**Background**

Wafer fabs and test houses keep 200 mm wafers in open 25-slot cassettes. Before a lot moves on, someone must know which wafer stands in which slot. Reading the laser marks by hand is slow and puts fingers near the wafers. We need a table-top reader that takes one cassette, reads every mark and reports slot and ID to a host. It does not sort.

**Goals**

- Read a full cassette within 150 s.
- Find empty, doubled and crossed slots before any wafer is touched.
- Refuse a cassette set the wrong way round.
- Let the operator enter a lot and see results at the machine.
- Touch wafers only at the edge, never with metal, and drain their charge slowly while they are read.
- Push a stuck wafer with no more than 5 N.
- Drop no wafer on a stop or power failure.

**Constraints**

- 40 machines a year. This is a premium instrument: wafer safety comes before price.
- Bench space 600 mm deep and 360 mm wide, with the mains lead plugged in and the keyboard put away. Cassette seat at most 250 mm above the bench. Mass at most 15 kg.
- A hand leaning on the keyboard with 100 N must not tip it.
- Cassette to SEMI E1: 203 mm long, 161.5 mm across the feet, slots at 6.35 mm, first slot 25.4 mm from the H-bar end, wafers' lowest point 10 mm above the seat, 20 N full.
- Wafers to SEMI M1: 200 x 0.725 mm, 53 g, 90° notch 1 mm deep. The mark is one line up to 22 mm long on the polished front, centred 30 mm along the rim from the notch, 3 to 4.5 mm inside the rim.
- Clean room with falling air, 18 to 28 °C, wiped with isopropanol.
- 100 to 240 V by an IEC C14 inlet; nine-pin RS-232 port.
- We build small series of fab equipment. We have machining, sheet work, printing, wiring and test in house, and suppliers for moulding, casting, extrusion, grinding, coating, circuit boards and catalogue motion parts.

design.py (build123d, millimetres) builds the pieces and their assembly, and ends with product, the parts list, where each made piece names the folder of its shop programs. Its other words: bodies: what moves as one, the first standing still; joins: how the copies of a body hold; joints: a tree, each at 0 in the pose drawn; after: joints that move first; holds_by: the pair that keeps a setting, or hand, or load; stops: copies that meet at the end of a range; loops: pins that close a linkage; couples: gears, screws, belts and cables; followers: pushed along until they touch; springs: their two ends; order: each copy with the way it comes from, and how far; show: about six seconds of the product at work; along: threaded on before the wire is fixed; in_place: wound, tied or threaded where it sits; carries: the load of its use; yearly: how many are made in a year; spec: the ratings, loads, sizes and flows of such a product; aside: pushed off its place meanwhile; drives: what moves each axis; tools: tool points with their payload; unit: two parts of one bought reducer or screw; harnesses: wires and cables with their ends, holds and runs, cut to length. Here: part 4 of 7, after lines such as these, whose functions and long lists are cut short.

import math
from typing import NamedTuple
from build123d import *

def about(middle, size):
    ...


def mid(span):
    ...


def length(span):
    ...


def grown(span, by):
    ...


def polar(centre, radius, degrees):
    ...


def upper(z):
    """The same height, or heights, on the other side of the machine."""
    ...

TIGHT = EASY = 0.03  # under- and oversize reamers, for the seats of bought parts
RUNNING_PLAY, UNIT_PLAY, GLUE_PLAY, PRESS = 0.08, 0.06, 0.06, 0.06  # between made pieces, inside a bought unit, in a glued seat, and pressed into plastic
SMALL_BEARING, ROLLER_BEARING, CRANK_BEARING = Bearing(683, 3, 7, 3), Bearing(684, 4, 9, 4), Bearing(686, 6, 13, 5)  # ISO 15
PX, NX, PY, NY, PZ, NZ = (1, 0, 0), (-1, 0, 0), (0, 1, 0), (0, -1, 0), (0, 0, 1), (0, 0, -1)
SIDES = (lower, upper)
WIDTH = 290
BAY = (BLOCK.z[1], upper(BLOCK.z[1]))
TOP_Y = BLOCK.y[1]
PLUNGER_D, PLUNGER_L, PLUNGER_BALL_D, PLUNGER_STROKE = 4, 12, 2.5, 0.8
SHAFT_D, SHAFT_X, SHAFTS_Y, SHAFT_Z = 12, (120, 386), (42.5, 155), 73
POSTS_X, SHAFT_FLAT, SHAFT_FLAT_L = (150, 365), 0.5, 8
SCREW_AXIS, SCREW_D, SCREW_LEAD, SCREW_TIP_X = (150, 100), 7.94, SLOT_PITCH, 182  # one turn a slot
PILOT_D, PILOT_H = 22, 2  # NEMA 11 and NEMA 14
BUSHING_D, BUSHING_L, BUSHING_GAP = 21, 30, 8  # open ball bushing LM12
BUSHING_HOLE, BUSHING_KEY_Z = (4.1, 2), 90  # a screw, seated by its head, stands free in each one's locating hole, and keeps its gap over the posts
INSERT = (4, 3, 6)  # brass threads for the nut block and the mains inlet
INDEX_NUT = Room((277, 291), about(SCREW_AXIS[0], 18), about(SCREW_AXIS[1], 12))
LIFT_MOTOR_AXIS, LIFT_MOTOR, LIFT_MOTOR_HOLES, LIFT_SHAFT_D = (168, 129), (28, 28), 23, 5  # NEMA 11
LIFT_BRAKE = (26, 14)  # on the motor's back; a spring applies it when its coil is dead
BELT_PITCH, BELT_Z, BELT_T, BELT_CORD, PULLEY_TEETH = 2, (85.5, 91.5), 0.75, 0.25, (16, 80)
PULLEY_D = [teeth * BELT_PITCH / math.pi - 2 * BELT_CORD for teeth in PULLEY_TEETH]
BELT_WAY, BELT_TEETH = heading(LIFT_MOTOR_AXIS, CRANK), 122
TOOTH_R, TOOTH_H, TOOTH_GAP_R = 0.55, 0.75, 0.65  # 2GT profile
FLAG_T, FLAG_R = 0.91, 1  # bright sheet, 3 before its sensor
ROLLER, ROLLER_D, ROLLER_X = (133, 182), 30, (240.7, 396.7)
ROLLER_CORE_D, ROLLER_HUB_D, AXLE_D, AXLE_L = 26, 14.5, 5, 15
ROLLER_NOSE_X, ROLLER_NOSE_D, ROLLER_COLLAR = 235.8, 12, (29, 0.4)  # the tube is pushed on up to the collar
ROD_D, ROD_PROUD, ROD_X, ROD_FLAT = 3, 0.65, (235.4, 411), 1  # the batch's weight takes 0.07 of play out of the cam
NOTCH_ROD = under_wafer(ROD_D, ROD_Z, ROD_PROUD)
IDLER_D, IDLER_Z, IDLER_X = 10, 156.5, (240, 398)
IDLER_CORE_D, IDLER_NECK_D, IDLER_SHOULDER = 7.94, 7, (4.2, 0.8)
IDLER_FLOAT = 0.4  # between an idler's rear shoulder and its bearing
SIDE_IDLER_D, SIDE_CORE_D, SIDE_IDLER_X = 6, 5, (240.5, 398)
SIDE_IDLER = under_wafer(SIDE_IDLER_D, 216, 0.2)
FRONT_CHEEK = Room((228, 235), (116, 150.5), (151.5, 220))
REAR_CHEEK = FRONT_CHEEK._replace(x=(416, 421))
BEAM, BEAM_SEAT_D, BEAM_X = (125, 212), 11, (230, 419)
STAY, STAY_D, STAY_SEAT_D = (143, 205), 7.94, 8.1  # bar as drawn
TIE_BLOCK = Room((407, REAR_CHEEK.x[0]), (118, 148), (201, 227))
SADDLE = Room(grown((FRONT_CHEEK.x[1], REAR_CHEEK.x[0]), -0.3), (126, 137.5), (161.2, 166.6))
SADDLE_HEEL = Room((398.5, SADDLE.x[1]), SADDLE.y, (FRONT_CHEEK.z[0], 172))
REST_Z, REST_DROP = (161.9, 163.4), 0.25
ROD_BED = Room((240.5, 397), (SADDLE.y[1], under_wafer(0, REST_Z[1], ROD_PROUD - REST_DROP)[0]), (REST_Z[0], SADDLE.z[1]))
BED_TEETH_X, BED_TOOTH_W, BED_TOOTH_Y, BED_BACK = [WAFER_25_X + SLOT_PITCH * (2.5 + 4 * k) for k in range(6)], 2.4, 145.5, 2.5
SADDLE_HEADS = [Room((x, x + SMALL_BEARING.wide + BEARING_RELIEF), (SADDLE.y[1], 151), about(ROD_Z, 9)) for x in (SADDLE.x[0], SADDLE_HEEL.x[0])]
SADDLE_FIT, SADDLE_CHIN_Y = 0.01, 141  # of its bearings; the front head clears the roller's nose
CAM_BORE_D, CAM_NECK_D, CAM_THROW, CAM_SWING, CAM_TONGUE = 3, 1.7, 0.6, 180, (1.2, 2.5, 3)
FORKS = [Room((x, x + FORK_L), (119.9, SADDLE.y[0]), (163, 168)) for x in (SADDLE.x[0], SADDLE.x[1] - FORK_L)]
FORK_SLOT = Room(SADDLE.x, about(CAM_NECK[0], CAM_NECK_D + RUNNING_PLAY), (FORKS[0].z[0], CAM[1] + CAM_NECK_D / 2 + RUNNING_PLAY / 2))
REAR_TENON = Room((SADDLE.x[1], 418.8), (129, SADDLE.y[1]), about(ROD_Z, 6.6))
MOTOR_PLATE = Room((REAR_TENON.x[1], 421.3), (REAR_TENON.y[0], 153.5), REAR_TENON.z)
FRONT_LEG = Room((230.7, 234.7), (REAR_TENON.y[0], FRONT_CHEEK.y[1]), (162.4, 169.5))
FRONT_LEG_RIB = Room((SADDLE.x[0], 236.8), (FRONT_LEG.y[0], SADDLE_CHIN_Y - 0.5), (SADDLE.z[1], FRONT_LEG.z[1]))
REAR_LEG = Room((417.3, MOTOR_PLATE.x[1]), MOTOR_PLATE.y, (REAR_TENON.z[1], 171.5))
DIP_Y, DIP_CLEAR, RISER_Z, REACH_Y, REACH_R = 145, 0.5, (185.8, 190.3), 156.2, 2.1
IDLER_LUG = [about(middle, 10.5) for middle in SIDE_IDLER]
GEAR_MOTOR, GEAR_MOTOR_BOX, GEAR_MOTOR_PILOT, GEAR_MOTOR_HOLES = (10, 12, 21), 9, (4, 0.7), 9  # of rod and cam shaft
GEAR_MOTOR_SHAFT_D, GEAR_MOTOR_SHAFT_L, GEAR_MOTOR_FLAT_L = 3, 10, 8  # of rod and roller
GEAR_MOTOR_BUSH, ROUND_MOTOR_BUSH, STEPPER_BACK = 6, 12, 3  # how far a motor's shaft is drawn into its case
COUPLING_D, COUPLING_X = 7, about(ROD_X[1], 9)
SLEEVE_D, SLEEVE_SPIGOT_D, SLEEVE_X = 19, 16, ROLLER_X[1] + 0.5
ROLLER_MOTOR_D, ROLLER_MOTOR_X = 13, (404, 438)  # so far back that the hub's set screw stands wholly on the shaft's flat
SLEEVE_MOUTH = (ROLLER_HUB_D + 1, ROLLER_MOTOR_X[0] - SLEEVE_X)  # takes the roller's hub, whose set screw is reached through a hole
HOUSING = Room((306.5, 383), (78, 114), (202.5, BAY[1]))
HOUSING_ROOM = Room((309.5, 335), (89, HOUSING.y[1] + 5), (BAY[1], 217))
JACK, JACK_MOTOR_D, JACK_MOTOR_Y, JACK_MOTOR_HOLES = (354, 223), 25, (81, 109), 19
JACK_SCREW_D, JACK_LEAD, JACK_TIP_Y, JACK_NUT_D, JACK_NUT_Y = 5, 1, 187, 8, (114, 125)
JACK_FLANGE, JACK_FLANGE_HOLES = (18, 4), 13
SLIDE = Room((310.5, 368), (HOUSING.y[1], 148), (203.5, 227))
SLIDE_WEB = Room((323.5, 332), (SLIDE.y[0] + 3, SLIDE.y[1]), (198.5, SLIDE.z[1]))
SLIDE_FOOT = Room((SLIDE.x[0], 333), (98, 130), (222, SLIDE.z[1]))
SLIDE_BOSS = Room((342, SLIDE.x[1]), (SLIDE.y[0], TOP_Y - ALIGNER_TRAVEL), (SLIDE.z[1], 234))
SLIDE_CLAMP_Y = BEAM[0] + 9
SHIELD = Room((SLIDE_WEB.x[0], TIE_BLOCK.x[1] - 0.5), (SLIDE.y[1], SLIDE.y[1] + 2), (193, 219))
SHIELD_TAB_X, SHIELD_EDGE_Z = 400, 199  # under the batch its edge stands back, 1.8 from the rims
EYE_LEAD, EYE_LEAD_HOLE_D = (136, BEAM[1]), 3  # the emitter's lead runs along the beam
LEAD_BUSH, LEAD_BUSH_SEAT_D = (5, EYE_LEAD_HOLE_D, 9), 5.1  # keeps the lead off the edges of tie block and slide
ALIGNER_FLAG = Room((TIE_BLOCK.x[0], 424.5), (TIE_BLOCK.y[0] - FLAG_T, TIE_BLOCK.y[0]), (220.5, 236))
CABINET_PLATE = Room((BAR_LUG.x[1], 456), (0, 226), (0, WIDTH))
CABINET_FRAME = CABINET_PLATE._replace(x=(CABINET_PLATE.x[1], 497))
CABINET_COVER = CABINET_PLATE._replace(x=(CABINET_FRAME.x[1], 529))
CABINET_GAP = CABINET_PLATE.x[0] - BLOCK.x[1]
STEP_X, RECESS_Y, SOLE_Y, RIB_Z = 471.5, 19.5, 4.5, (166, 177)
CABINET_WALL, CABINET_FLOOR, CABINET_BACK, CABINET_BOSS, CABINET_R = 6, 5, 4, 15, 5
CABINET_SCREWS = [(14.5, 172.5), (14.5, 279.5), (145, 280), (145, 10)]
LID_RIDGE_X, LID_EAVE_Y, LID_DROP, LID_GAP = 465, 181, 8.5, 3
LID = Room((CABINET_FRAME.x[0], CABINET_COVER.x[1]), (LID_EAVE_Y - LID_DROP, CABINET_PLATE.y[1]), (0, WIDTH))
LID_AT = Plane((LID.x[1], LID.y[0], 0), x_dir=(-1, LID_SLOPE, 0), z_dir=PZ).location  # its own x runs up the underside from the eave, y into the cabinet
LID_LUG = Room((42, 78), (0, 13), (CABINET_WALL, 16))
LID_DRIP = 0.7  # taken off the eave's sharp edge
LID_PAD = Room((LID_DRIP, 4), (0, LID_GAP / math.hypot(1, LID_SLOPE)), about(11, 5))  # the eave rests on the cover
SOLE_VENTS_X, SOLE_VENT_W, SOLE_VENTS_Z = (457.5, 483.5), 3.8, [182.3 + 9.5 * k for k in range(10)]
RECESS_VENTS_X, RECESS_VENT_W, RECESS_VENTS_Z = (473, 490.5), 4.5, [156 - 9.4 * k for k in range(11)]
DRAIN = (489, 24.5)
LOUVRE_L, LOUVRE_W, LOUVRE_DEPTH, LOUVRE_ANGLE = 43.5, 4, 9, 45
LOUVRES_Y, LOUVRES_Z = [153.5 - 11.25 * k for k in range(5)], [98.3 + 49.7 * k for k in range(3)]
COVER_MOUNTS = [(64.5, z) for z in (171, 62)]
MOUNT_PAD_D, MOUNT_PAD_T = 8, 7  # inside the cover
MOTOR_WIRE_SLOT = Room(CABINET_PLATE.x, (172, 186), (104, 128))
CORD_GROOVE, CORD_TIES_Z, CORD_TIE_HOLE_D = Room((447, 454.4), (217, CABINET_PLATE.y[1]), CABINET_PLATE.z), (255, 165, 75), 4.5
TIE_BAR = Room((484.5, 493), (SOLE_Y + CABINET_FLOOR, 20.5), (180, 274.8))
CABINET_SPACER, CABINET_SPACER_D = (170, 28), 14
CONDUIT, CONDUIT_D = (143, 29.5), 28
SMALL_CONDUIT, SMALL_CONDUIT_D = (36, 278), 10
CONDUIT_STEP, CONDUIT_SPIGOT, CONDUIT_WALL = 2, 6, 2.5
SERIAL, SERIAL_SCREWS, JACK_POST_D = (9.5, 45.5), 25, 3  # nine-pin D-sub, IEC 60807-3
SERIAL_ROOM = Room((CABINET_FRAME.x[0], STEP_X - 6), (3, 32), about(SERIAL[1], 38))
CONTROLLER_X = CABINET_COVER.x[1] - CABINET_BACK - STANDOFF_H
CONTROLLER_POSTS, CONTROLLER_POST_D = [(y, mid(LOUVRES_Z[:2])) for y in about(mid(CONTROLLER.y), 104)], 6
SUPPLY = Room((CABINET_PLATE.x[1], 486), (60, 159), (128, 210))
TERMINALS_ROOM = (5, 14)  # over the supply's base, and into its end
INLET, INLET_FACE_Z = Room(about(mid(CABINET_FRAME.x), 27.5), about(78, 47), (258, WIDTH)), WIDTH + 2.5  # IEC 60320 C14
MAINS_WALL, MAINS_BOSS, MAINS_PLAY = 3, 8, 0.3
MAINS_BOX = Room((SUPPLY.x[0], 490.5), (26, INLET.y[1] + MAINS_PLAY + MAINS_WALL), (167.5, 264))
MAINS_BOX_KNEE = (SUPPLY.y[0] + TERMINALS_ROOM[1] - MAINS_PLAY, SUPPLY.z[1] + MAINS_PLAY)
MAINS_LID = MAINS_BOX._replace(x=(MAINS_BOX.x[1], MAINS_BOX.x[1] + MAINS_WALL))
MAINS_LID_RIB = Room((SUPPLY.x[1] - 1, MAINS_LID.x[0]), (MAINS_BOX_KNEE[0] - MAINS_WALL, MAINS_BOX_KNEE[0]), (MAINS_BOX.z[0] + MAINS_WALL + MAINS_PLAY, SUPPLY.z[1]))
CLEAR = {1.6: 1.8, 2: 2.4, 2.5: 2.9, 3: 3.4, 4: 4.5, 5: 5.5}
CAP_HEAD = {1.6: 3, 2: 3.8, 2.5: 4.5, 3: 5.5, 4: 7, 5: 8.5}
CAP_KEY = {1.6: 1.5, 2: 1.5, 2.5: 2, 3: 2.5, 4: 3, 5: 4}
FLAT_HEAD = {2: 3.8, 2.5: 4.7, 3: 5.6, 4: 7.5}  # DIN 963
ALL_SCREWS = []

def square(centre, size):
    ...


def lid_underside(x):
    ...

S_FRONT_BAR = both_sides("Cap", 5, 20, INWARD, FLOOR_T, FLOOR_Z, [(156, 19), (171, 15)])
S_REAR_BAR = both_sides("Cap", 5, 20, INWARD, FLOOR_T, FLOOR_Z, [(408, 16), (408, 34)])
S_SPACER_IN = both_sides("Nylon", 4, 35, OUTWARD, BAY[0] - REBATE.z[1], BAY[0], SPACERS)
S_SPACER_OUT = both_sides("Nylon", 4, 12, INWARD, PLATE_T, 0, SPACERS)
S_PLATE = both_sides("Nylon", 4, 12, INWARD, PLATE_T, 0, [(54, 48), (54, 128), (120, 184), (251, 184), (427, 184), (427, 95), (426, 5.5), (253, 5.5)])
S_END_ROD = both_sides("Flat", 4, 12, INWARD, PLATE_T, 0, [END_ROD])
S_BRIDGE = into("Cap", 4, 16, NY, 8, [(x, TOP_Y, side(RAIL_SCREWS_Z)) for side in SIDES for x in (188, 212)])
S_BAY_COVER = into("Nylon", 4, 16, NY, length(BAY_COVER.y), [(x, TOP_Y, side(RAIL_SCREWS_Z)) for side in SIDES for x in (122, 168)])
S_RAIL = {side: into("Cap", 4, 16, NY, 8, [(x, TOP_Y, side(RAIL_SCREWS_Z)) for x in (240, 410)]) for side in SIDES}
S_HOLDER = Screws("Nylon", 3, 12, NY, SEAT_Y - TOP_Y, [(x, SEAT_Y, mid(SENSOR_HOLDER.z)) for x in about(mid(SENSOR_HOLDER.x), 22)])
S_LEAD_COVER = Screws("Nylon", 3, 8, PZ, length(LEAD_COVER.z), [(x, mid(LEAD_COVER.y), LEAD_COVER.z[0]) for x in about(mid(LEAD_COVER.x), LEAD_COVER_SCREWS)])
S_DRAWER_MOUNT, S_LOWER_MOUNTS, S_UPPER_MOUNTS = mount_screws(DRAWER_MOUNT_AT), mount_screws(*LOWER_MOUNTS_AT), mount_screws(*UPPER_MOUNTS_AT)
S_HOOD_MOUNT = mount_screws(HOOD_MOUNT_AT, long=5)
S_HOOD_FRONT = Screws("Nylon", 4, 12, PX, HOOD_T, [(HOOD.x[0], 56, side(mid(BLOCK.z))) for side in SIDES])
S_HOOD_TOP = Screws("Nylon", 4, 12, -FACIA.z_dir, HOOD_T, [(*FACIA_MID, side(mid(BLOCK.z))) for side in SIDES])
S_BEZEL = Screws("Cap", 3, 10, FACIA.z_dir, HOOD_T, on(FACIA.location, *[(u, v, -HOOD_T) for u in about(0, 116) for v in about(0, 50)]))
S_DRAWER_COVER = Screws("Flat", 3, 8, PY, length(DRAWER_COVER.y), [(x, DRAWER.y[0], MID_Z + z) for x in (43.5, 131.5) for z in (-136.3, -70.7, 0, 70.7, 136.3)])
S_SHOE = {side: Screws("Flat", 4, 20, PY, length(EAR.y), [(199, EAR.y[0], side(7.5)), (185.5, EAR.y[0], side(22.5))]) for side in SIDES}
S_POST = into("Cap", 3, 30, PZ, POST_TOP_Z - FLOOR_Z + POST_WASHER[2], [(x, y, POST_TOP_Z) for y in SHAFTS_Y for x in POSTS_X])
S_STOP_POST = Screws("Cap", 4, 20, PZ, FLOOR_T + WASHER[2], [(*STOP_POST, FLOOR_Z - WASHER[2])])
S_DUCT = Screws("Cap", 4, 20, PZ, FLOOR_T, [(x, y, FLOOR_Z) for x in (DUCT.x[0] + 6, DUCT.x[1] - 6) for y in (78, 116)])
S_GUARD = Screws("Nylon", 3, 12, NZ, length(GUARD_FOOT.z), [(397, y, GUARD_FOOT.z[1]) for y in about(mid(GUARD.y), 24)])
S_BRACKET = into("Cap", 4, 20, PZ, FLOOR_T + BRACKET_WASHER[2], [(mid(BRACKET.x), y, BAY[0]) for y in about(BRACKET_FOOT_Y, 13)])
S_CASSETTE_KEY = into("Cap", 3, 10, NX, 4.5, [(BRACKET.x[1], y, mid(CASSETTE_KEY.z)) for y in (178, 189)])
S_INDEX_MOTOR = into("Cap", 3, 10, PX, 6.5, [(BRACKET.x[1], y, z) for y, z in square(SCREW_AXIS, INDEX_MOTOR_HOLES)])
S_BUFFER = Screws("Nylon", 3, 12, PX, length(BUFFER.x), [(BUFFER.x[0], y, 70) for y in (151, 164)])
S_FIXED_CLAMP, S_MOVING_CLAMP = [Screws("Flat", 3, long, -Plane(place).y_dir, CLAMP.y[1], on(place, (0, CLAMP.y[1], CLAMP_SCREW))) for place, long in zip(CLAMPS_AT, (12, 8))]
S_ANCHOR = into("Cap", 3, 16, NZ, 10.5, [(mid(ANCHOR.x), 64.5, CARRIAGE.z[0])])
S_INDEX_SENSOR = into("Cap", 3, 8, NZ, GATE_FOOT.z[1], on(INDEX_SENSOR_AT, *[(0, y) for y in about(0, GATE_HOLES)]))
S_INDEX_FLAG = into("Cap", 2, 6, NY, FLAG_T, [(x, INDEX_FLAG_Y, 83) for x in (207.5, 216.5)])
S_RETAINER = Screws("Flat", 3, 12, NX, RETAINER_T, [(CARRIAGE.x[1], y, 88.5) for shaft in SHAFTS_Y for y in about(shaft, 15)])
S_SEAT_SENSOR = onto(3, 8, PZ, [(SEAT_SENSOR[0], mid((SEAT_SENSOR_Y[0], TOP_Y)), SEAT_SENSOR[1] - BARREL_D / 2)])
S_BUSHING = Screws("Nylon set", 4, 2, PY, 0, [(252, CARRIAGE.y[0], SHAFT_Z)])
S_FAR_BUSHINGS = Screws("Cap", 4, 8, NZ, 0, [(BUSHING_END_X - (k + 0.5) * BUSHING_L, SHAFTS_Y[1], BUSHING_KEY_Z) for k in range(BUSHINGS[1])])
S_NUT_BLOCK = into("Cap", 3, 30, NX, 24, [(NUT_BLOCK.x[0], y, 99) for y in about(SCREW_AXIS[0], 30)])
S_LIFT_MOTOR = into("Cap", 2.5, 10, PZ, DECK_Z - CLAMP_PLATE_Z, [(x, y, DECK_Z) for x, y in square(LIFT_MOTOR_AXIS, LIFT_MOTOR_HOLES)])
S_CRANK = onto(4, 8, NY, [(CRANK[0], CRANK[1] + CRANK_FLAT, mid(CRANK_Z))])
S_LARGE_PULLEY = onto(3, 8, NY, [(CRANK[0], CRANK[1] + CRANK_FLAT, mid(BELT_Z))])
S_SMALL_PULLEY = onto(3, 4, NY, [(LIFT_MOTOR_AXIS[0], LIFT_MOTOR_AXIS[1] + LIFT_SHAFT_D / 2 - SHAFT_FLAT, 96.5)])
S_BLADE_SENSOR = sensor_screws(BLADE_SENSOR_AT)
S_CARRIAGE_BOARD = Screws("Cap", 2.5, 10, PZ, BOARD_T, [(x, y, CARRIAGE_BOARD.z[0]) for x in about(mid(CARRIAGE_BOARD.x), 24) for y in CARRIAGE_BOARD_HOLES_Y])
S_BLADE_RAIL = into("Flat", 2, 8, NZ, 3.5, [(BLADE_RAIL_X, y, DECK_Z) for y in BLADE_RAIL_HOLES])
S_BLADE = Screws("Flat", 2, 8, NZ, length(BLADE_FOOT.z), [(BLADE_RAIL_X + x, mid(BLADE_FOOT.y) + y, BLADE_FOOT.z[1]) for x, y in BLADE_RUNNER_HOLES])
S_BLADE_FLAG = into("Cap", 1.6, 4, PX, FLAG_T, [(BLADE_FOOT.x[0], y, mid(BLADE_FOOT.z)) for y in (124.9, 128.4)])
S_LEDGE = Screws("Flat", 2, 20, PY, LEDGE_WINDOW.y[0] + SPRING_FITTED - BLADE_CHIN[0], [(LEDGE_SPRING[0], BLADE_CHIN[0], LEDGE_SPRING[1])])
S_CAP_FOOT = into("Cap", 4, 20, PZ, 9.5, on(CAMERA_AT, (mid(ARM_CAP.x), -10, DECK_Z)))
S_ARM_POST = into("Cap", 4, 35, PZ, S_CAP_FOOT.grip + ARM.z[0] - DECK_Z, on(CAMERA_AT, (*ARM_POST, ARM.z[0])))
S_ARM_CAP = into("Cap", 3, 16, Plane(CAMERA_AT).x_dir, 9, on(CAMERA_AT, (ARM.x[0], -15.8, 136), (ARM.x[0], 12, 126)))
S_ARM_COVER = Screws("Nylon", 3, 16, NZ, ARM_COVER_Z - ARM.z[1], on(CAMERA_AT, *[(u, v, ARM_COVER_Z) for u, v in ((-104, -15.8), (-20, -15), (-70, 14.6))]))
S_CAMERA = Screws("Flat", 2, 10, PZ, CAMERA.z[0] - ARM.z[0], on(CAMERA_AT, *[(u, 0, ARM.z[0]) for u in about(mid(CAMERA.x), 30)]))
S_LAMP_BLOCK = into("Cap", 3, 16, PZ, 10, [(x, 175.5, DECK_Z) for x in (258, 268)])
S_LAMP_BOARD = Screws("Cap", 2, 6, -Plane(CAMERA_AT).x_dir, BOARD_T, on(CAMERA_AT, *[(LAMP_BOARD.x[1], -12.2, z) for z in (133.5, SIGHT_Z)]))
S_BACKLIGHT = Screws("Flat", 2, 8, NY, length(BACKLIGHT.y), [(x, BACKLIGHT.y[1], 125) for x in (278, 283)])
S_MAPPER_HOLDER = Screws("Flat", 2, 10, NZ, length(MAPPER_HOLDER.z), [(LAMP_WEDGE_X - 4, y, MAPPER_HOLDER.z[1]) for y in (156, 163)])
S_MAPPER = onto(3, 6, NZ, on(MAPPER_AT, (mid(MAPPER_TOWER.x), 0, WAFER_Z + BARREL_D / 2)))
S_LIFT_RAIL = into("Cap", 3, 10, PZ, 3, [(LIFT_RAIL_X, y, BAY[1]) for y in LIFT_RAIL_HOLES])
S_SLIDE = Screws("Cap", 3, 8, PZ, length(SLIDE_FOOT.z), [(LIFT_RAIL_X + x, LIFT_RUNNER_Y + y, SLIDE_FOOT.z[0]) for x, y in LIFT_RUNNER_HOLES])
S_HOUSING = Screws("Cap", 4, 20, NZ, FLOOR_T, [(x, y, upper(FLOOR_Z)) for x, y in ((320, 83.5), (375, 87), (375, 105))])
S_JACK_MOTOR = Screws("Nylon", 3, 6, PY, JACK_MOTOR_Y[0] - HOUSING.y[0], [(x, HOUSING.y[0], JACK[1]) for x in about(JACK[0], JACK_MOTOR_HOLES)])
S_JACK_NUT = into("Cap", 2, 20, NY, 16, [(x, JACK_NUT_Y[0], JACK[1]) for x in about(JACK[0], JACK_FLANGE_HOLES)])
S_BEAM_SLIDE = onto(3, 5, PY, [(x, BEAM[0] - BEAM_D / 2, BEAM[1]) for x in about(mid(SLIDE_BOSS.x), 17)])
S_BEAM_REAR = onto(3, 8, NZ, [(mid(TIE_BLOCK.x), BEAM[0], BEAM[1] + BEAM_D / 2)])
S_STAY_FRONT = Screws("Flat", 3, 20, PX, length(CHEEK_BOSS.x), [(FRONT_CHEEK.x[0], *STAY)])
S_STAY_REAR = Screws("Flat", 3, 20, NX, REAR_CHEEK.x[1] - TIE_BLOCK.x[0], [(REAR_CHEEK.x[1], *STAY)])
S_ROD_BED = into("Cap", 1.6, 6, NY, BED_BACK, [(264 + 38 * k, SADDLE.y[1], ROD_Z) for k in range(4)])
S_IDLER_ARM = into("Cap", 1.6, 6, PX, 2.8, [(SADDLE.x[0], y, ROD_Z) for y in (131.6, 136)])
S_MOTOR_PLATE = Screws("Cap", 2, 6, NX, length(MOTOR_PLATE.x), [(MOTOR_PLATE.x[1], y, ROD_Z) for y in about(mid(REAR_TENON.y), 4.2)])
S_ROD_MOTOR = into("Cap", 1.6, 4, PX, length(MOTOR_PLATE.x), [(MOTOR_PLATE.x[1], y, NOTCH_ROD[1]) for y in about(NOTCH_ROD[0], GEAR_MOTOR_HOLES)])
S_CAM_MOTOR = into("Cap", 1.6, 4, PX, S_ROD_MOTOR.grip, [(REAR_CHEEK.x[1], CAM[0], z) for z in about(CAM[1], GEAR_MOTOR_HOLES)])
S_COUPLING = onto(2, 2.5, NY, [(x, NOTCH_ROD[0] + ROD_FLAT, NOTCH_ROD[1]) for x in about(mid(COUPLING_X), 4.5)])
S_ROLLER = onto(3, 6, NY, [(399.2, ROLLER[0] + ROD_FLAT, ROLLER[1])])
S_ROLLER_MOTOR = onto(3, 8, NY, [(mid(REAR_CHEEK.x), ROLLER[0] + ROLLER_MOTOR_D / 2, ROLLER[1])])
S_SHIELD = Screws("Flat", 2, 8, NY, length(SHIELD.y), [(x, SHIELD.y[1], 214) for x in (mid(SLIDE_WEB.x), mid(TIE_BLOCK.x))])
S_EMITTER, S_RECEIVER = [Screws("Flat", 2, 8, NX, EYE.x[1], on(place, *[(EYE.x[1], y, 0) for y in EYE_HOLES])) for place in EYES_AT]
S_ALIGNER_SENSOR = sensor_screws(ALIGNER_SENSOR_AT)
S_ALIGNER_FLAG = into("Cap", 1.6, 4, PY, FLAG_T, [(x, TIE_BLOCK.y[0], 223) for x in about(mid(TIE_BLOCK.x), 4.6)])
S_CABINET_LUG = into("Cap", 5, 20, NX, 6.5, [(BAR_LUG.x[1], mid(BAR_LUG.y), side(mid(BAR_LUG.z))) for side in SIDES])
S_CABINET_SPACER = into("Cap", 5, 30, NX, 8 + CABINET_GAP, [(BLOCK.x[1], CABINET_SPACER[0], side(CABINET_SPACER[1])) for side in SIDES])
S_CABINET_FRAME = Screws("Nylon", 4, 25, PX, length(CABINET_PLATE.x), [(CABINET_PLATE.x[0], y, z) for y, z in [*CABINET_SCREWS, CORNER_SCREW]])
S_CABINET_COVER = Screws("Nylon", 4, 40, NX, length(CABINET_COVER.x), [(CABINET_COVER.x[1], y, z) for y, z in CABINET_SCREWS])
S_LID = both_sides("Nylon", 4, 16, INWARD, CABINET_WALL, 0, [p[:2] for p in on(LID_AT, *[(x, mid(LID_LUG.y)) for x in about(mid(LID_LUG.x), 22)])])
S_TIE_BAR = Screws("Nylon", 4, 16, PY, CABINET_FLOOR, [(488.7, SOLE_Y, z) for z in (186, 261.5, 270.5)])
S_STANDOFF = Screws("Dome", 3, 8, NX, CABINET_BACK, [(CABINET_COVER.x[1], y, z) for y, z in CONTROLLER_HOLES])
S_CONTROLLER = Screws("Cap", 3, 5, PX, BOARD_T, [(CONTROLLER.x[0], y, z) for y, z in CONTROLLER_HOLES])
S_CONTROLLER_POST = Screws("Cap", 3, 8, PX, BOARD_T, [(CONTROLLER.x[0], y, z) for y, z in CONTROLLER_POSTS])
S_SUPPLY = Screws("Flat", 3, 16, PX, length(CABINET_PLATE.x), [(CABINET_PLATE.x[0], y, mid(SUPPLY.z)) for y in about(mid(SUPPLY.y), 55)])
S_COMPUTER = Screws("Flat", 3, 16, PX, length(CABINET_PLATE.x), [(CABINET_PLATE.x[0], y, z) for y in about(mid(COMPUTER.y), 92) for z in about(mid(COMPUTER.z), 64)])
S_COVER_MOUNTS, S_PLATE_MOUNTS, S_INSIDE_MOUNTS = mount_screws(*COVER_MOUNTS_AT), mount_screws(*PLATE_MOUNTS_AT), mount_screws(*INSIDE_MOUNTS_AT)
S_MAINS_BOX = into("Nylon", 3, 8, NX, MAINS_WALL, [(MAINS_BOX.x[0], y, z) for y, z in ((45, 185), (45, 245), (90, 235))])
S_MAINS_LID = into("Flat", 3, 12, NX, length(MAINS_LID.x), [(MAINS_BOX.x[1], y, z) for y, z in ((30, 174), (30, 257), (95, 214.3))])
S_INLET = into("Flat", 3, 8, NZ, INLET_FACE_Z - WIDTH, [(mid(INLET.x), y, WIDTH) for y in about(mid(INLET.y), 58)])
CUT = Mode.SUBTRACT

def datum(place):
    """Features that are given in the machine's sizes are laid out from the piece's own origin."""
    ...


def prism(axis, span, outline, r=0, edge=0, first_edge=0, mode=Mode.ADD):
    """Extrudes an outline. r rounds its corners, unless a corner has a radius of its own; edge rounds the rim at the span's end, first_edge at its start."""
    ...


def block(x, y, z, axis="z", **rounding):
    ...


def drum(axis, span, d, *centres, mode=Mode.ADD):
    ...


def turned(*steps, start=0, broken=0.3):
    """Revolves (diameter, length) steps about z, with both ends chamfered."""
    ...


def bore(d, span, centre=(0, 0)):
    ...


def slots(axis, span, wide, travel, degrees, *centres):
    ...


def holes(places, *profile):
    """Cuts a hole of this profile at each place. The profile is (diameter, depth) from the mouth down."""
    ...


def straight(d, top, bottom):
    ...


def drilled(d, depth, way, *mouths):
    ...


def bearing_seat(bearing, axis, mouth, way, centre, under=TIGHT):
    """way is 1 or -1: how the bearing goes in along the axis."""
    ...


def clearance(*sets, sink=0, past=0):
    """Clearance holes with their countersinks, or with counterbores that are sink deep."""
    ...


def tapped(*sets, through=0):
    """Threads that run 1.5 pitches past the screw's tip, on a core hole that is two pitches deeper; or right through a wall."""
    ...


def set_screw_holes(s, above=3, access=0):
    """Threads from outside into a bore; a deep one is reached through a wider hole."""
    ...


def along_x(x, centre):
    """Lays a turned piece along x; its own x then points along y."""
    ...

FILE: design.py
def make_tie_block():
    with BuildPart() as part, datum(TIE_BLOCK.at):
        block(*TIE_BLOCK, axis="x", r=2)
        drum("x", TIE_BLOCK.x, BEAM_SEAT_D, BEAM, mode=CUT)
        drum("x", TIE_BLOCK.x, LEAD_BUSH_SEAT_D, EYE_LEAD, mode=CUT)
        clearance(S_STAY_REAR)
        tapped(S_SHIELD, S_ALIGNER_FLAG)
        set_screw_holes(S_BEAM_REAR)
    return part.part


def make_saddle():
    """Carries the notch rod's bearings, bed and motor, and the side idler's arms."""
    with BuildPart() as part, datum(SADDLE.at):
        for room in (SADDLE, SADDLE_HEEL, *SADDLE_HEADS, *FORKS, REAR_TENON):
            block(*room)
        block(*FORK_SLOT, mode=CUT)
        block(SADDLE_HEADS[0].x, (SADDLE.y[1], SADDLE_CHIN_Y), (SADDLE.z[1], SADDLE_HEADS[0].z[1]), mode=CUT)
        bearing_seat(SMALL_BEARING, "x", SADDLE_HEADS[0].x[0], 1, NOTCH_ROD, under=SADDLE_FIT)
        bearing_seat(SMALL_BEARING, "x", SADDLE_HEADS[1].x[1], -1, NOTCH_ROD, under=SADDLE_FIT)
        tapped(S_IDLER_ARM, S_MOTOR_PLATE, S_ROD_BED)
    return part.part


def make_rod_bed():
    with BuildPart() as part, datum(ROD_BED.at):
        (front, rear), sole, back = ROD_BED.x, ROD_BED.y[0], ROD_BED.y[0] + BED_BACK
        teeth = [corner for a, b in (about(x, BED_TOOTH_W) for x in BED_TEETH_X) for corner in ((a, back, 2), (a, BED_TOOTH_Y), (b, BED_TOOTH_Y), (b, back, 2))]
        prism("z", ROD_BED.z, [(rear, sole), (front, sole), (front, back), *teeth, (rear, back)])
        block(ROD_BED.x, ROD_BED.y, REST_Z)
        drum("x", ROD_BED.x, ROD_D + RUNNING_PLAY, NOTCH_ROD, mode=CUT)
        clearance(S_ROD_BED)
    return part.part


def make_aligner_flag():
    with BuildPart() as part, datum(ALIGNER_FLAG.at):
        block(*ALIGNER_FLAG, axis="y", r=FLAG_R)
        clearance(S_ALIGNER_FLAG)
    return part.part


def idler_reach(riser):
    """The corners of an arm's outline, from the top of its riser round the side idler's bearing and back."""
    (under, top), (near, far) = IDLER_LUG
    return [(REACH_Y, riser[1], REACH_R), (REACH_Y, near, REACH_R), (under, near, 3), (under, far, 5), (top, far, 5), (top, riser[0], 3)]


def make_idler_arm():
    with BuildPart() as part, datum(FRONT_LEG.at):
        (front, rear), (sole, knee), (left, right), (pad, rib) = *FRONT_LEG, FRONT_LEG_RIB.x
        prism("x", (front, rib), [(sole, left), (sole, right), (DIP_Y, right, REACH_R), (DIP_Y, RISER_Z[1], 3), *idler_reach(RISER_Z), (knee, RISER_Z[0], REACH_R), (knee, left)], r=1)
        block((rear, rib), (FRONT_LEG_RIB.y[1], TOP_Y), BAY, mode=CUT)
        block((pad, rib), FRONT_LEG.y, (left, FRONT_LEG_RIB.z[0]), mode=CUT)
        bearing_seat(SMALL_BEARING, "x", rear, -1, SIDE_IDLER, under=SADDLE_FIT)
        clearance(S_IDLER_ARM, sink=3)
    return part.part


def make_motor_plate():
    """Carries the rod's motor, and is the side idler's rear arm."""
    with BuildPart() as part, datum(MOTOR_PLATE.at):
        (sole, top), left = MOTOR_PLATE.y, MOTOR_PLATE.z[0]
        prism("x", REAR_LEG.x, [(sole, left), (sole, REAR_LEG.z[1]), *idler_reach(REAR_LEG.z), (top, left)], r=1)
        block(REAR_TENON.x, (sole, TOP_Y), REAR_TENON.z, mode=CUT)
        drum("x", MOTOR_PLATE.x, GEAR_MOTOR_PILOT[0] + 0.1, NOTCH_ROD, mode=CUT)
        bearing_seat(SMALL_BEARING, "x", REAR_LEG.x[0], 1, SIDE_IDLER, under=SADDLE_FIT)
        clearance(S_MOTOR_PLATE, S_ROD_MOTOR)
    return part.part


def make_notch_rod():
    with BuildPart() as part:
        turned((ROD_D, length(ROD_X)), broken=0.2)
        block((ROD_FLAT, ROD_D), about(0, ROD_D), (COUPLING_X[0] - ROD_X[0], length(ROD_X)), mode=CUT)
    return part.part


def make_coupling():
    with BuildPart() as part:
        turned((COUPLING_D, length(COUPLING_X)), broken=0.2)
        bore(ROD_D, (0, length(COUPLING_X)))
        with datum(along_x(COUPLING_X[0], NOTCH_ROD)):
            set_screw_holes(S_COUPLING)
    return part.part


def idler_core(*steps):
    """Steps between two journals and their shoulders."""
    with BuildPart() as part:
        d, wide = SMALL_BEARING.bore, SMALL_BEARING.wide
        turned((d, wide), IDLER_SHOULDER, *steps, IDLER_SHOULDER, (d, wide + IDLER_FLOAT), start=-wide, broken=0.2)
    return part.part


def make_idler_core():
    front, rear = [(IDLER_NECK_D, gap - IDLER_SHOULDER[1]) for gap in (IDLER_X[0] - FRONT_CHEEK.x[1], REAR_CHEEK.x[0] - IDLER_FLOAT - IDLER_X[1])]
    return idler_core(front, (IDLER_CORE_D, length(IDLER_X)), rear)


def make_side_idler_core():
    return idler_core((SIDE_CORE_D, REAR_LEG.x[0] - IDLER_FLOAT - FRONT_LEG.x[1] - 2 * IDLER_SHOULDER[1]))


def make_roller_core():
    with BuildPart() as part:
        long = ROLLER_MOTOR_X[0] - 0.5 - ROLLER_X[0]
        nose = ROLLER_X[0] - ROLLER_NOSE_X
        (collar_d, collar), barrel, broken = ROLLER_COLLAR, length(ROLLER_X), 0.5
        with BuildSketch(Plane.XZ):
            Polygon((0, -nose), (ROLLER_NOSE_D / 2, -nose), (collar_d / 2, -collar), (collar_d / 2, 0), (ROLLER_CORE_D / 2, 0), (ROLLER_CORE_D / 2, barrel - broken), (ROLLER_CORE_D / 2 - broken, barrel),
                    (ROLLER_HUB_D / 2, barrel), (ROLLER_HUB_D / 2, long - broken), (ROLLER_HUB_D / 2 - broken, long), (0, long), align=None)
        revolve(axis=Axis.Z)
        drilled(AXLE_D, AXLE_L + 2, PZ, (0, 0, -nose))
        drilled(GEAR_MOTOR_SHAFT_D, GEAR_MOTOR_SHAFT_L + 2, NZ, (0, 0, long))
        with datum(along_x(ROLLER_X[0], ROLLER)):
            set_screw_holes(S_ROLLER)
    return part.part


def make_roller_axle():
    with BuildPart() as part:
        turned((ROLLER_BEARING.bore, ROLLER_BEARING.wide), (AXLE_D + PRESS, AXLE_L), start=-ROLLER_BEARING.wide)
    return part.part


def make_motor_sleeve():
    with BuildPart() as part:
        turned((SLEEVE_D, REAR_CHEEK.x[0] - SLEEVE_X), (SLEEVE_SPIGOT_D + PRESS, length(REAR_CHEEK.x)))
        bore(ROLLER_MOTOR_D + EASY, (0, REAR_CHEEK.x[1] - SLEEVE_X))
        bore(SLEEVE_MOUTH[0], (0, SLEEVE_MOUTH[1]))
        with datum(along_x(SLEEVE_X, ROLLER)):
            holes(S_ROLLER.places, *straight(2.5, -SLEEVE_D / 2, 0))
            clearance(S_ROLLER_MOTOR, past=S_ROLLER_MOTOR.long + 1)
    return part.part


def make_aligner_slide():
    with BuildPart() as part, datum(SLIDE.at):
        (toe, heel), (near, far), (web_front, web_rear), (boss_front, rear) = SLIDE_FOOT.x, SLIDE_FOOT.y, SLIDE_WEB.x, SLIDE_BOSS.x
        prism("z", SLIDE_FOOT.z, [(toe, near, 2), (heel, near, 2), (heel, SLIDE.y[0], 1.8), (rear, SLIDE.y[0]), (rear, SLIDE_CLAMP_Y), (boss_front, SLIDE_CLAMP_Y), (boss_front, far, 2),
                                  (web_rear, far, 2), (web_rear, SLIDE.y[1]), (web_front, SLIDE.y[1]), (web_front, far, 2), (toe, far, 2)])
        block(*SLIDE_WEB)
        block(SLIDE_BOSS.x, (SLIDE.y[0], SLIDE_CLAMP_Y), SLIDE.z)
        block(*SLIDE_BOSS)
        drum("x", SLIDE.x, BEAM_SEAT_D, BEAM, mode=CUT)
        drum("x", SLIDE.x, STAY_SEAT_D, STAY, mode=CUT)
        drum("x", SLIDE_WEB.x, LEAD_BUSH_SEAT_D, EYE_LEAD, mode=CUT)
        drum("y", JACK_NUT_Y, JACK_NUT_D + 0.2, JACK, mode=CUT)
        drum("y", SLIDE.y, JACK_SCREW_D + 0.5, JACK, mode=CUT)
        clearance(S_SLIDE)
        clearance(S_JACK_NUT, sink=5)
        tapped(S_SHIELD)
        set_screw_holes(S_BEAM_SLIDE)
    return part.part


def make_shield():
    """Keeps what the lift screw sheds away from the wafers."""
    with BuildPart() as part, datum(SHIELD.at):
        (front, rear), (tab, back) = SHIELD.x, SHIELD.z
        prism("y", SHIELD.y, [(front, back), (front, SHIELD_EDGE_Z), (SHIELD_TAB_X, SHIELD_EDGE_Z, 3.3), (SHIELD_TAB_X, tab), (rear, tab), (rear, back)], r=2)
        clearance(S_SHIELD)
    return part.part


def make_aligner_housing():
    with BuildPart() as part, datum(HOUSING.at):
        (front, rear), (tip, root) = HOUSING.x, HOUSING.z
        prism("y", HOUSING.y, [(front, root), (front, tip, 4), (rear, tip, 6), (rear, root)])
        block(*HOUSING_ROOM, r=3.2, mode=CUT)
        drum("y", (JACK_MOTOR_Y[0], HOUSING.y[1]), JACK_MOTOR_D + 0.4, JACK, mode=CUT)
        block(about(JACK[0], 16), (JACK_MOTOR_Y[0], HOUSING.y[1]), (JACK[1], root), mode=CUT)  # motor leads
        clearance(S_JACK_MOTOR)
        tapped(S_HOUSING)
    return part.part


# ---------------------------------------------------------------- cabinet pieces
def cabinet_outline(recessed):
    top = CABINET_PLATE.y[1]
    low_side = [(RECESS_Y, 0, 3), (RECESS_Y, RIB_Z[0], 6), (0, RIB_Z[0] + 1.5, 3.5)] if recessed else [(0, 0, 3)]
    return [*low_side, (0, RIB_Z[1] - 1, 3), (SOLE_Y, RIB_Z[1] + 2.5, CABINET_R), (SOLE_Y, WIDTH, 3), (top, WIDTH), (top, 0)]


def cabinet_room(x):
    wall, boss, top = CABINET_WALL, CABINET_BOSS, CABINET_PLATE.y[1] + 10
    (low, high), nose = about(CABINET_SCREWS[-1][0], 12), 3.5
    side_wall = [(low, wall), (low, boss, nose), (high, boss, nose), (high, wall), (top, wall)]
    recess, sole, step = RECESS_Y + CABINET_FLOOR, SOLE_Y + CABINET_FLOOR, RIB_Z[1] + 1.5
    prism("x", x, [(recess, boss), (recess, step, nose), (sole, step), (sole, upper(boss)), (sole + 11, upper(boss), nose), (sole + 11, upper(wall)),
                   *[(y, upper(z), *r) for y, z, *r in side_wall], *side_wall[::-1], (recess + 12, wall), (recess + 12, boss, nose)], r=CABINET_R, mode=CUT)


def cut_under_lid(gap):
    front, rear = grown(LID.x, 1)
    prism("z", (0, WIDTH), [(front, lid_underside(front) - gap), (rear, lid_underside(rear) - gap), (rear, LID.y[1] + 5), (front, LID.y[1] + 5)], mode=CUT)


def vents(x, wide, heights, y):
    slots("y", (y, y + CABINET_FLOOR + 3), wide, length(x) - wide, 0, *[(mid(x), z) for z in heights])


def d_shell(x, wide, high, mode=Mode.ADD):
    """The keystone shape of a D-sub connector."""
    (near, far), lean = about(SERIAL[0], high), high * math.tan(math.radians(10))
    low, top = about(SERIAL[1], wide)
    prism("x", x, [(near, low), (far, low + lean), (far, top - lean), (near, top)], r=2, mode=mode)


SERIAL_POSTS = [(SERIAL[0], z) for z in about(SERIAL[1], SERIAL_SCREWS)]


def make_cabinet_plate():
    with BuildPart() as part, datum(CABINET_PLATE.at):
        prism("x", CABINET_PLATE.x, cabinet_outline(False), r=2.5, first_edge=2)
        drum("x", CABINET_PLATE.x, CONDUIT_D - CONDUIT_STEP, *[(CONDUIT[0], side(CONDUIT[1])) for side in SIDES], mode=CUT)
        drum("x", CABINET_PLATE.x, SMALL_CONDUIT_D - CONDUIT_STEP, SMALL_CONDUIT, mode=CUT)
        block(*MOTOR_WIRE_SLOT, axis="x", r=3.2, mode=CUT)
        block(*CORD_GROOVE, mode=CUT)
        drum("x", (CABINET_PLATE.x[0], CORD_GROOVE.x[0]), CORD_TIE_HOLE_D, *[(CORD_GROOVE.y[0] + 2.5, z) for z in CORD_TIES_Z], mode=CUT)
        clearance(S_CABINET_LUG, S_CABINET_SPACER, sink=6)
        clearance(S_CABINET_FRAME, S_SUPPLY, S_COMPUTER)
        tapped(S_PLATE_MOUNTS, S_INSIDE_MOUNTS, S_MAINS_BOX)
    return part.part


def make_cabinet_frame():
    with BuildPart() as part, datum(CABINET_FRAME.at):
        prism("x", CABINET_FRAME.x, cabinet_outline(True))
        prism("x", (CABINET_FRAME.x[0], STEP_X), cabinet_outline(False))
        cabinet_room(CABINET_FRAME.x)
        cut_under_lid(0)
        vents(SOLE_VENTS_X, SOLE_VENT_W, SOLE_VENTS_Z, SOLE_Y - 1)
        vents(RECESS_VENTS_X, RECESS_VENT_W, RECESS_VENTS_Z, RECESS_Y - 1)
        drum("y", (RECESS_Y, RECESS_Y + CABINET_FLOOR), 3, DRAIN, mode=CUT)
        block(*SERIAL_ROOM, axis="x", r=4, mode=CUT)
        d_shell((SERIAL_ROOM.x[1], STEP_X), 20.5, 11.4, CUT)
        drum("x", (SERIAL_ROOM.x[1], STEP_X), JACK_POST_D, *SERIAL_POSTS, mode=CUT)
        block(grown(INLET.x, 0.15), grown(INLET.y, 0.15), (upper(CABINET_WALL), WIDTH), r=2, mode=CUT)
        tapped(S_CABINET_FRAME, S_CABINET_COVER)
        clearance(S_TIE_BAR, past=2)
        holes(S_INLET.places, *straight(INSERT[0], S_INLET.grip, S_INLET.grip + CABINET_WALL))
        clearance(*S_LID.values())
    return part.part


def make_cabinet_cover():
    with BuildPart() as part, datum(CABINET_COVER.at):
        back = CABINET_COVER.x[1]
        prism("x", CABINET_COVER.x, cabinet_outline(True), r=2.5, edge=1.5)
        cabinet_room((CABINET_COVER.x[0], back - CABINET_BACK))
        cut_under_lid(LID_GAP)
        inward = Vector(*polar((0, 0), 1, 180 - LOUVRE_ANGLE), 0)  # the louvres rise inward
        mouths = [Vector(back, y, z) - CABINET_COVER.at.position for y in LOUVRES_Y for z in LOUVRES_Z]
        with BuildSketch(*[Plane(mouth - inward * LOUVRE_W, x_dir=PZ, z_dir=inward) for mouth in mouths]):
            SlotOverall(LOUVRE_L, LOUVRE_W)
        extrude(amount=LOUVRE_W + LOUVRE_DEPTH, mode=CUT)
        drum("x", (CONTROLLER_X, back - CABINET_BACK), CONTROLLER_POST_D, *CONTROLLER_POSTS)
        drum("x", (back - MOUNT_PAD_T, back - CABINET_BACK), MOUNT_PAD_D, *COVER_MOUNTS)
        clearance(S_CABINET_COVER, S_STANDOFF)
        tapped(S_CONTROLLER_POST)
        tapped(S_COVER_MOUNTS, through=MOUNT_PAD_T)
    return part.part


def make_cabinet_lid():
    with BuildPart() as part:
        front, rear = LID.x
        for side in SIDES:
            block(LID_LUG.x, (-1, LID_LUG.y[1]), side(LID_LUG.z), axis="y", r=2)
            block(LID_PAD.x, (-1, LID_PAD.y[1]), side(LID_PAD.z), axis="y", r=1)
        with datum(LID_AT):
            prism("z", LID.z, [(front, lid_underside(front)), (rear, LID.y[0]), (rear, LID_EAVE_Y, 2), (LID_RIDGE_X, LID.y[1], 6), (front, LID.y[1])])
            tapped(*S_LID.values(), through=length(LID_LUG.z))
        block((-5, LID_DRIP), about(0, 10), LID.z, mode=CUT)
    return part.part


def make_tie_bar():
    """The cables on the cabinet's floor are tied to it."""
    with BuildPart() as part, datum(TIE_BAR.at):
        (floor, top), (low, high) = TIE_BAR.y, TIE_BAR.z
        prism("x", TIE_BAR.x, [(floor, low, CABINET_R), (top, low, 1), (top, high, 1), (floor, high, CABINET_R)])
        block(TIE_BAR.x, (floor - 3, floor + 3), (low + 15, high - 23), axis="x", r=2, mode=CUT)
        tapped(S_TIE_BAR, through=length(TIE_BAR.y))
    return part.part


def mains_outline(x, knee_r):
    (floor, top), (low, high), (knee_y, knee_z) = MAINS_BOX.y, MAINS_BOX.z, MAINS_BOX_KNEE
    prism("x", x, [(floor, low), (knee_y, low, 0), (knee_y, knee_z, knee_r), (top, knee_z), (top, high), (floor, high)], r=2)


def make_mains_box():
    with BuildPart() as part, datum(MAINS_BOX.at):
        mains_outline(MAINS_BOX.x, 0)
        (back, rim), (floor, top), (low, high) = MAINS_BOX.x, grown(MAINS_BOX.y, -MAINS_WALL), grown(MAINS_BOX.z, -MAINS_WALL)
        (knee, flank), sill, side = MAINS_BOX_KNEE, MAINS_BOX.y[0] + MAINS_BOSS, MAINS_BOX_KNEE[1] + MAINS_BOSS
        prism("x", (back + MAINS_WALL, rim), [(sill, low), (knee, low, 0), (knee, side), (top, side), (top, high), (sill, high),
                                              (sill, high - 10), (floor, high - 16), (floor, low + 14), (sill, low + 8)], r=5, mode=CUT)
        block(grown(INLET.x, MAINS_PLAY), grown(INLET.y, MAINS_PLAY), (high - 5, WIDTH), mode=CUT)
        block((back, back + TERMINALS_ROOM[0] + MAINS_PLAY), grown(SUPPLY.y, MAINS_PLAY), (SUPPLY.z[0], flank), mode=CUT)  # the supply's base
        clearance(S_MAINS_BOX)
        tapped(S_MAINS_LID)
    return part.part


def make_mains_lid():
    with BuildPart() as part, datum(MAINS_LID.at):
        mains_outline(MAINS_LID.x, 5)
        block(*MAINS_LID_RIB)
        clearance(S_MAINS_LID)
    return part.part


def make_cabinet_spacer():
    with BuildPart() as part:
        turned((CABINET_SPACER_D, CABINET_GAP))
        bore(CLEAR[S_CABINET_SPACER.d], (0, CABINET_GAP))
    return part.part


def conduit(d):
    with BuildPart() as part:
        spigot = (d - CONDUIT_STEP - 0.05, CONDUIT_SPIGOT)
        turned(spigot, (d, CABINET_GAP), spigot, start=-CONDUIT_SPIGOT)
        bore(d - 2 * CONDUIT_WALL, grown((0, CABINET_GAP), CONDUIT_SPIGOT))
    return part.part


def make_conduit():
    return conduit(CONDUIT_D)


def make_small_conduit():
    return conduit(SMALL_CONDUIT_D)


# ---------------------------------------------------------------- bought pieces
def hexagon(across, span, mode=Mode.ADD):
    prism("z", span, [polar((0, 0), across / math.sqrt(3), 60 * k) for k in range(6)], mode=mode)


def make_screw(kind, d, long):
    with BuildPart() as part:
        if kind == "Cap":
            turned((d, long), (CAP_HEAD[d], d), start=-long, broken=d / 10)
            hexagon(CAP_KEY[d], (0.45 * d, d), CUT)
        elif kind == "Dome":
            drum("z", (0, 0.55 * d), 1.9 * d, (0, 0))
            with Locations((0, 0, -0.75 * d)):
                Sphere(1.33 * d, mode=Mode.INTERSECT)
            turned((d, long + d / 10), start=-long, broken=d / 10)
            hexagon(2 * d / 3, (0.15 * d, d), CUT)
        elif kind in ("Flat", "Nylon"):
            head = FLAT_HEAD[d] / 2
            with BuildSketch(Plane.XZ):
                Polygon((0, -long), (0.4 * d, -long), (d / 2, 0.1 * d - long), (d / 2, d / 2 - head), (head, 0), (0, 0), align=None)
            revolve(axis=Axis.Z)
            Box(2 * head, d / 4, d / 2, rotation=(0, 0, 30), mode=CUT)
        else:
            turned((d, long), start=-long, broken=d / 10)
            if kind == "Set":
                hexagon(d / 2, (-0.39 * long, 0), CUT)
            else:
                Box(d, 0.6, 1.4, rotation=(0, 0, 30), mode=CUT)
    return part.part

def screws_named(name):
    sets = [s for s in ALL_SCREWS if s.name == name]
    screw = make_screw(sets[0].kind, sets[0].d, sets[0].long)
    return [place * screw for s in sets for place in s.places]


def make_tube(outside, inside, long):
    with BuildPart() as part:
        drum("z", (0, long), outside, (0, 0))
        bore(inside, (0, long))
    return part.part


def make_pin(d, long):
    with BuildPart() as part:
        turned((d, long))
    return part.part


def make_plunger():
    with BuildPart() as part:
        turned((PLUNGER_D, PLUNGER_L), start=-PLUNGER_L, broken=0.5)
        bore(PLUNGER_BALL_D + UNIT_PLAY, (-PLUNGER_BALL_D, 0))
        hexagon(2, (-PLUNGER_L, 2.5 - PLUNGER_L), CUT)
    return part.part


def make_plunger_ball():
    with BuildPart() as part, Locations((0, 0, PLUNGER_STROKE - PLUNGER_BALL_D / 2)):
        Sphere(PLUNGER_BALL_D / 2)
    return part.part


def bearing_rings(bearing):
    race = bearing.bore + 0.32 * (bearing.d - bearing.bore)
    return make_tube(race, bearing.bore, bearing.wide), make_tube(bearing.d, race + 0.4, bearing.wide)


def make_stepper(size, holes, thread, shaft):
    """Its flange lies on z = 0, and the shaft leaves toward +z."""
    with BuildPart() as part:
        Box(size[0], size[0], size[1], align=(Align.CENTER, Align.CENTER, Align.MAX))
        chamfer(part.edges().filter_by(Axis.Z), 2)
        with BuildSketch(Plane.XY.offset(-7)):  # the stator's stack, between the two end bells
            with GridLocations(size[0], size[0], 2, 2):
                RegularPolygon(4, 4)
        extrude(amount=15 - size[1], mode=CUT)
        drum("z", (0, PILOT_H), PILOT_D, (0, 0))
        bore(shaft + UNIT_PLAY, (STEPPER_BACK - size[1], PILOT_H))
        drum("z", (-4.5, 0), thread, *square((0, 0), holes), mode=CUT)
    return part.part


def make_lift_motor():
    with BuildPart() as part:
        add(make_stepper(LIFT_MOTOR, LIFT_MOTOR_HOLES, S_LIFT_MOTOR.d, LIFT_SHAFT_D))
        turned(LIFT_BRAKE, start=-LIFT_MOTOR[1] - LIFT_BRAKE[1], broken=0.5)
    return part.part


def make_motor_shaft(d, inside, outside, flat=0):
    with BuildPart() as part:
        turned((d, inside + outside - UNIT_PLAY), start=UNIT_PLAY - inside, broken=0.2)
        if flat:
            block((d / 2 - SHAFT_FLAT, d), about(0, d), (outside - flat, outside), mode=CUT)
    return part.part


def make_round_motor(d, long, shaft, rear_holes=0):
    with BuildPart() as part:
        turned((d, long), start=-long)
        bore(shaft + UNIT_PLAY, (-ROUND_MOTOR_BUSH, 0))
        if rear_holes:
            drum("z", (-long, 4.5 - long), S_JACK_MOTOR.d, *[(x, 0) for x in about(0, rear_holes)], mode=CUT)
    return part.part


def make_gear_motor():
    """A flat-sided can behind a rectangular gearbox, whose face lies on z = 0."""
    with BuildPart() as part:
        (thick, wide, long), (pilot_d, pilot) = GEAR_MOTOR, GEAR_MOTOR_PILOT
        drum("z", (-long, -GEAR_MOTOR_BOX), wide, (0, 0))
        block(about(0, thick), about(0, wide), (-long, 0), mode=Mode.INTERSECT)
        block(about(0, thick), about(0, wide), (-GEAR_MOTOR_BOX, 0))
        drum("z", (0, pilot), pilot_d, (0, 0))
        bore(GEAR_MOTOR_SHAFT_D + UNIT_PLAY, (-GEAR_MOTOR_BUSH, pilot))
        drum("z", (-2.2, 0), S_ROD_MOTOR.d, *[(0, y) for y in about(0, GEAR_MOTOR_HOLES)], mode=CUT)
    return part.part


def make_cam_motor_shaft():
    with BuildPart() as part:
        add(make_motor_shaft(GEAR_MOTOR_SHAFT_D, GEAR_MOTOR_BUSH, GEAR_MOTOR_PILOT[1]))
        with Locations((0, 0, GEAR_MOTOR_PILOT[1] - 0.2)):
            Box(*CAM_TONGUE, align=(Align.CENTER, Align.CENTER, Align.MIN))
    return part.part


def make_index_nut():
    with BuildPart() as part, datum(INDEX_NUT.at):
        block(*INDEX_NUT, r=3.2)
        drum("x", INDEX_NUT.x, SCREW_D + UNIT_PLAY, SCREW_AXIS, mode=CUT)
    return part.part


def make_aligner_nut():
    with BuildPart() as part:
        turned(JACK_FLANGE, (JACK_NUT_D, length(JACK_NUT_Y) - 1), start=-JACK_FLANGE[1])
        bore(JACK_SCREW_D + UNIT_PLAY, (-JACK_FLANGE[1], length(JACK_NUT_Y)))
        with datum(JACK_NUT_AT):
            tapped(S_JACK_NUT, through=JACK_FLANGE[1])
    return part.part


def make_bushing():
    with BuildPart() as part:
        turned((BUSHING_D, BUSHING_L))
        bore(SHAFT_D + 0.04, (0, BUSHING_L))
        block(about(0, BUSHING_GAP), (-BUSHING_D, 0), (0, BUSHING_L), mode=CUT)
        drum("y", (BUSHING_D / 2 - BUSHING_HOLE[1], BUSHING_D), BUSHING_HOLE[0], (0, BUSHING_L / 2), mode=CUT)
    return part.part


def make_pulley(d, flange, hub, shaft, place, screw):
    with BuildPart() as part:
        turned((flange, 1), (d, 7), (flange, 1), hub, broken=0.2)
        with BuildSketch(Plane.XY.offset(1)):
            with PolarLocations(d / 2 + TOOTH_R - TOOTH_H, PULLEY_TEETH[PULLEY_D.index(d)], BELT_WAY):
                Circle(TOOTH_GAP_R)
        extrude(amount=7, mode=CUT)
        bore(shaft, (0, 9 + hub[1]))
        with datum(place):
            set_screw_holes(screw, above=d / 2)
    return part.part
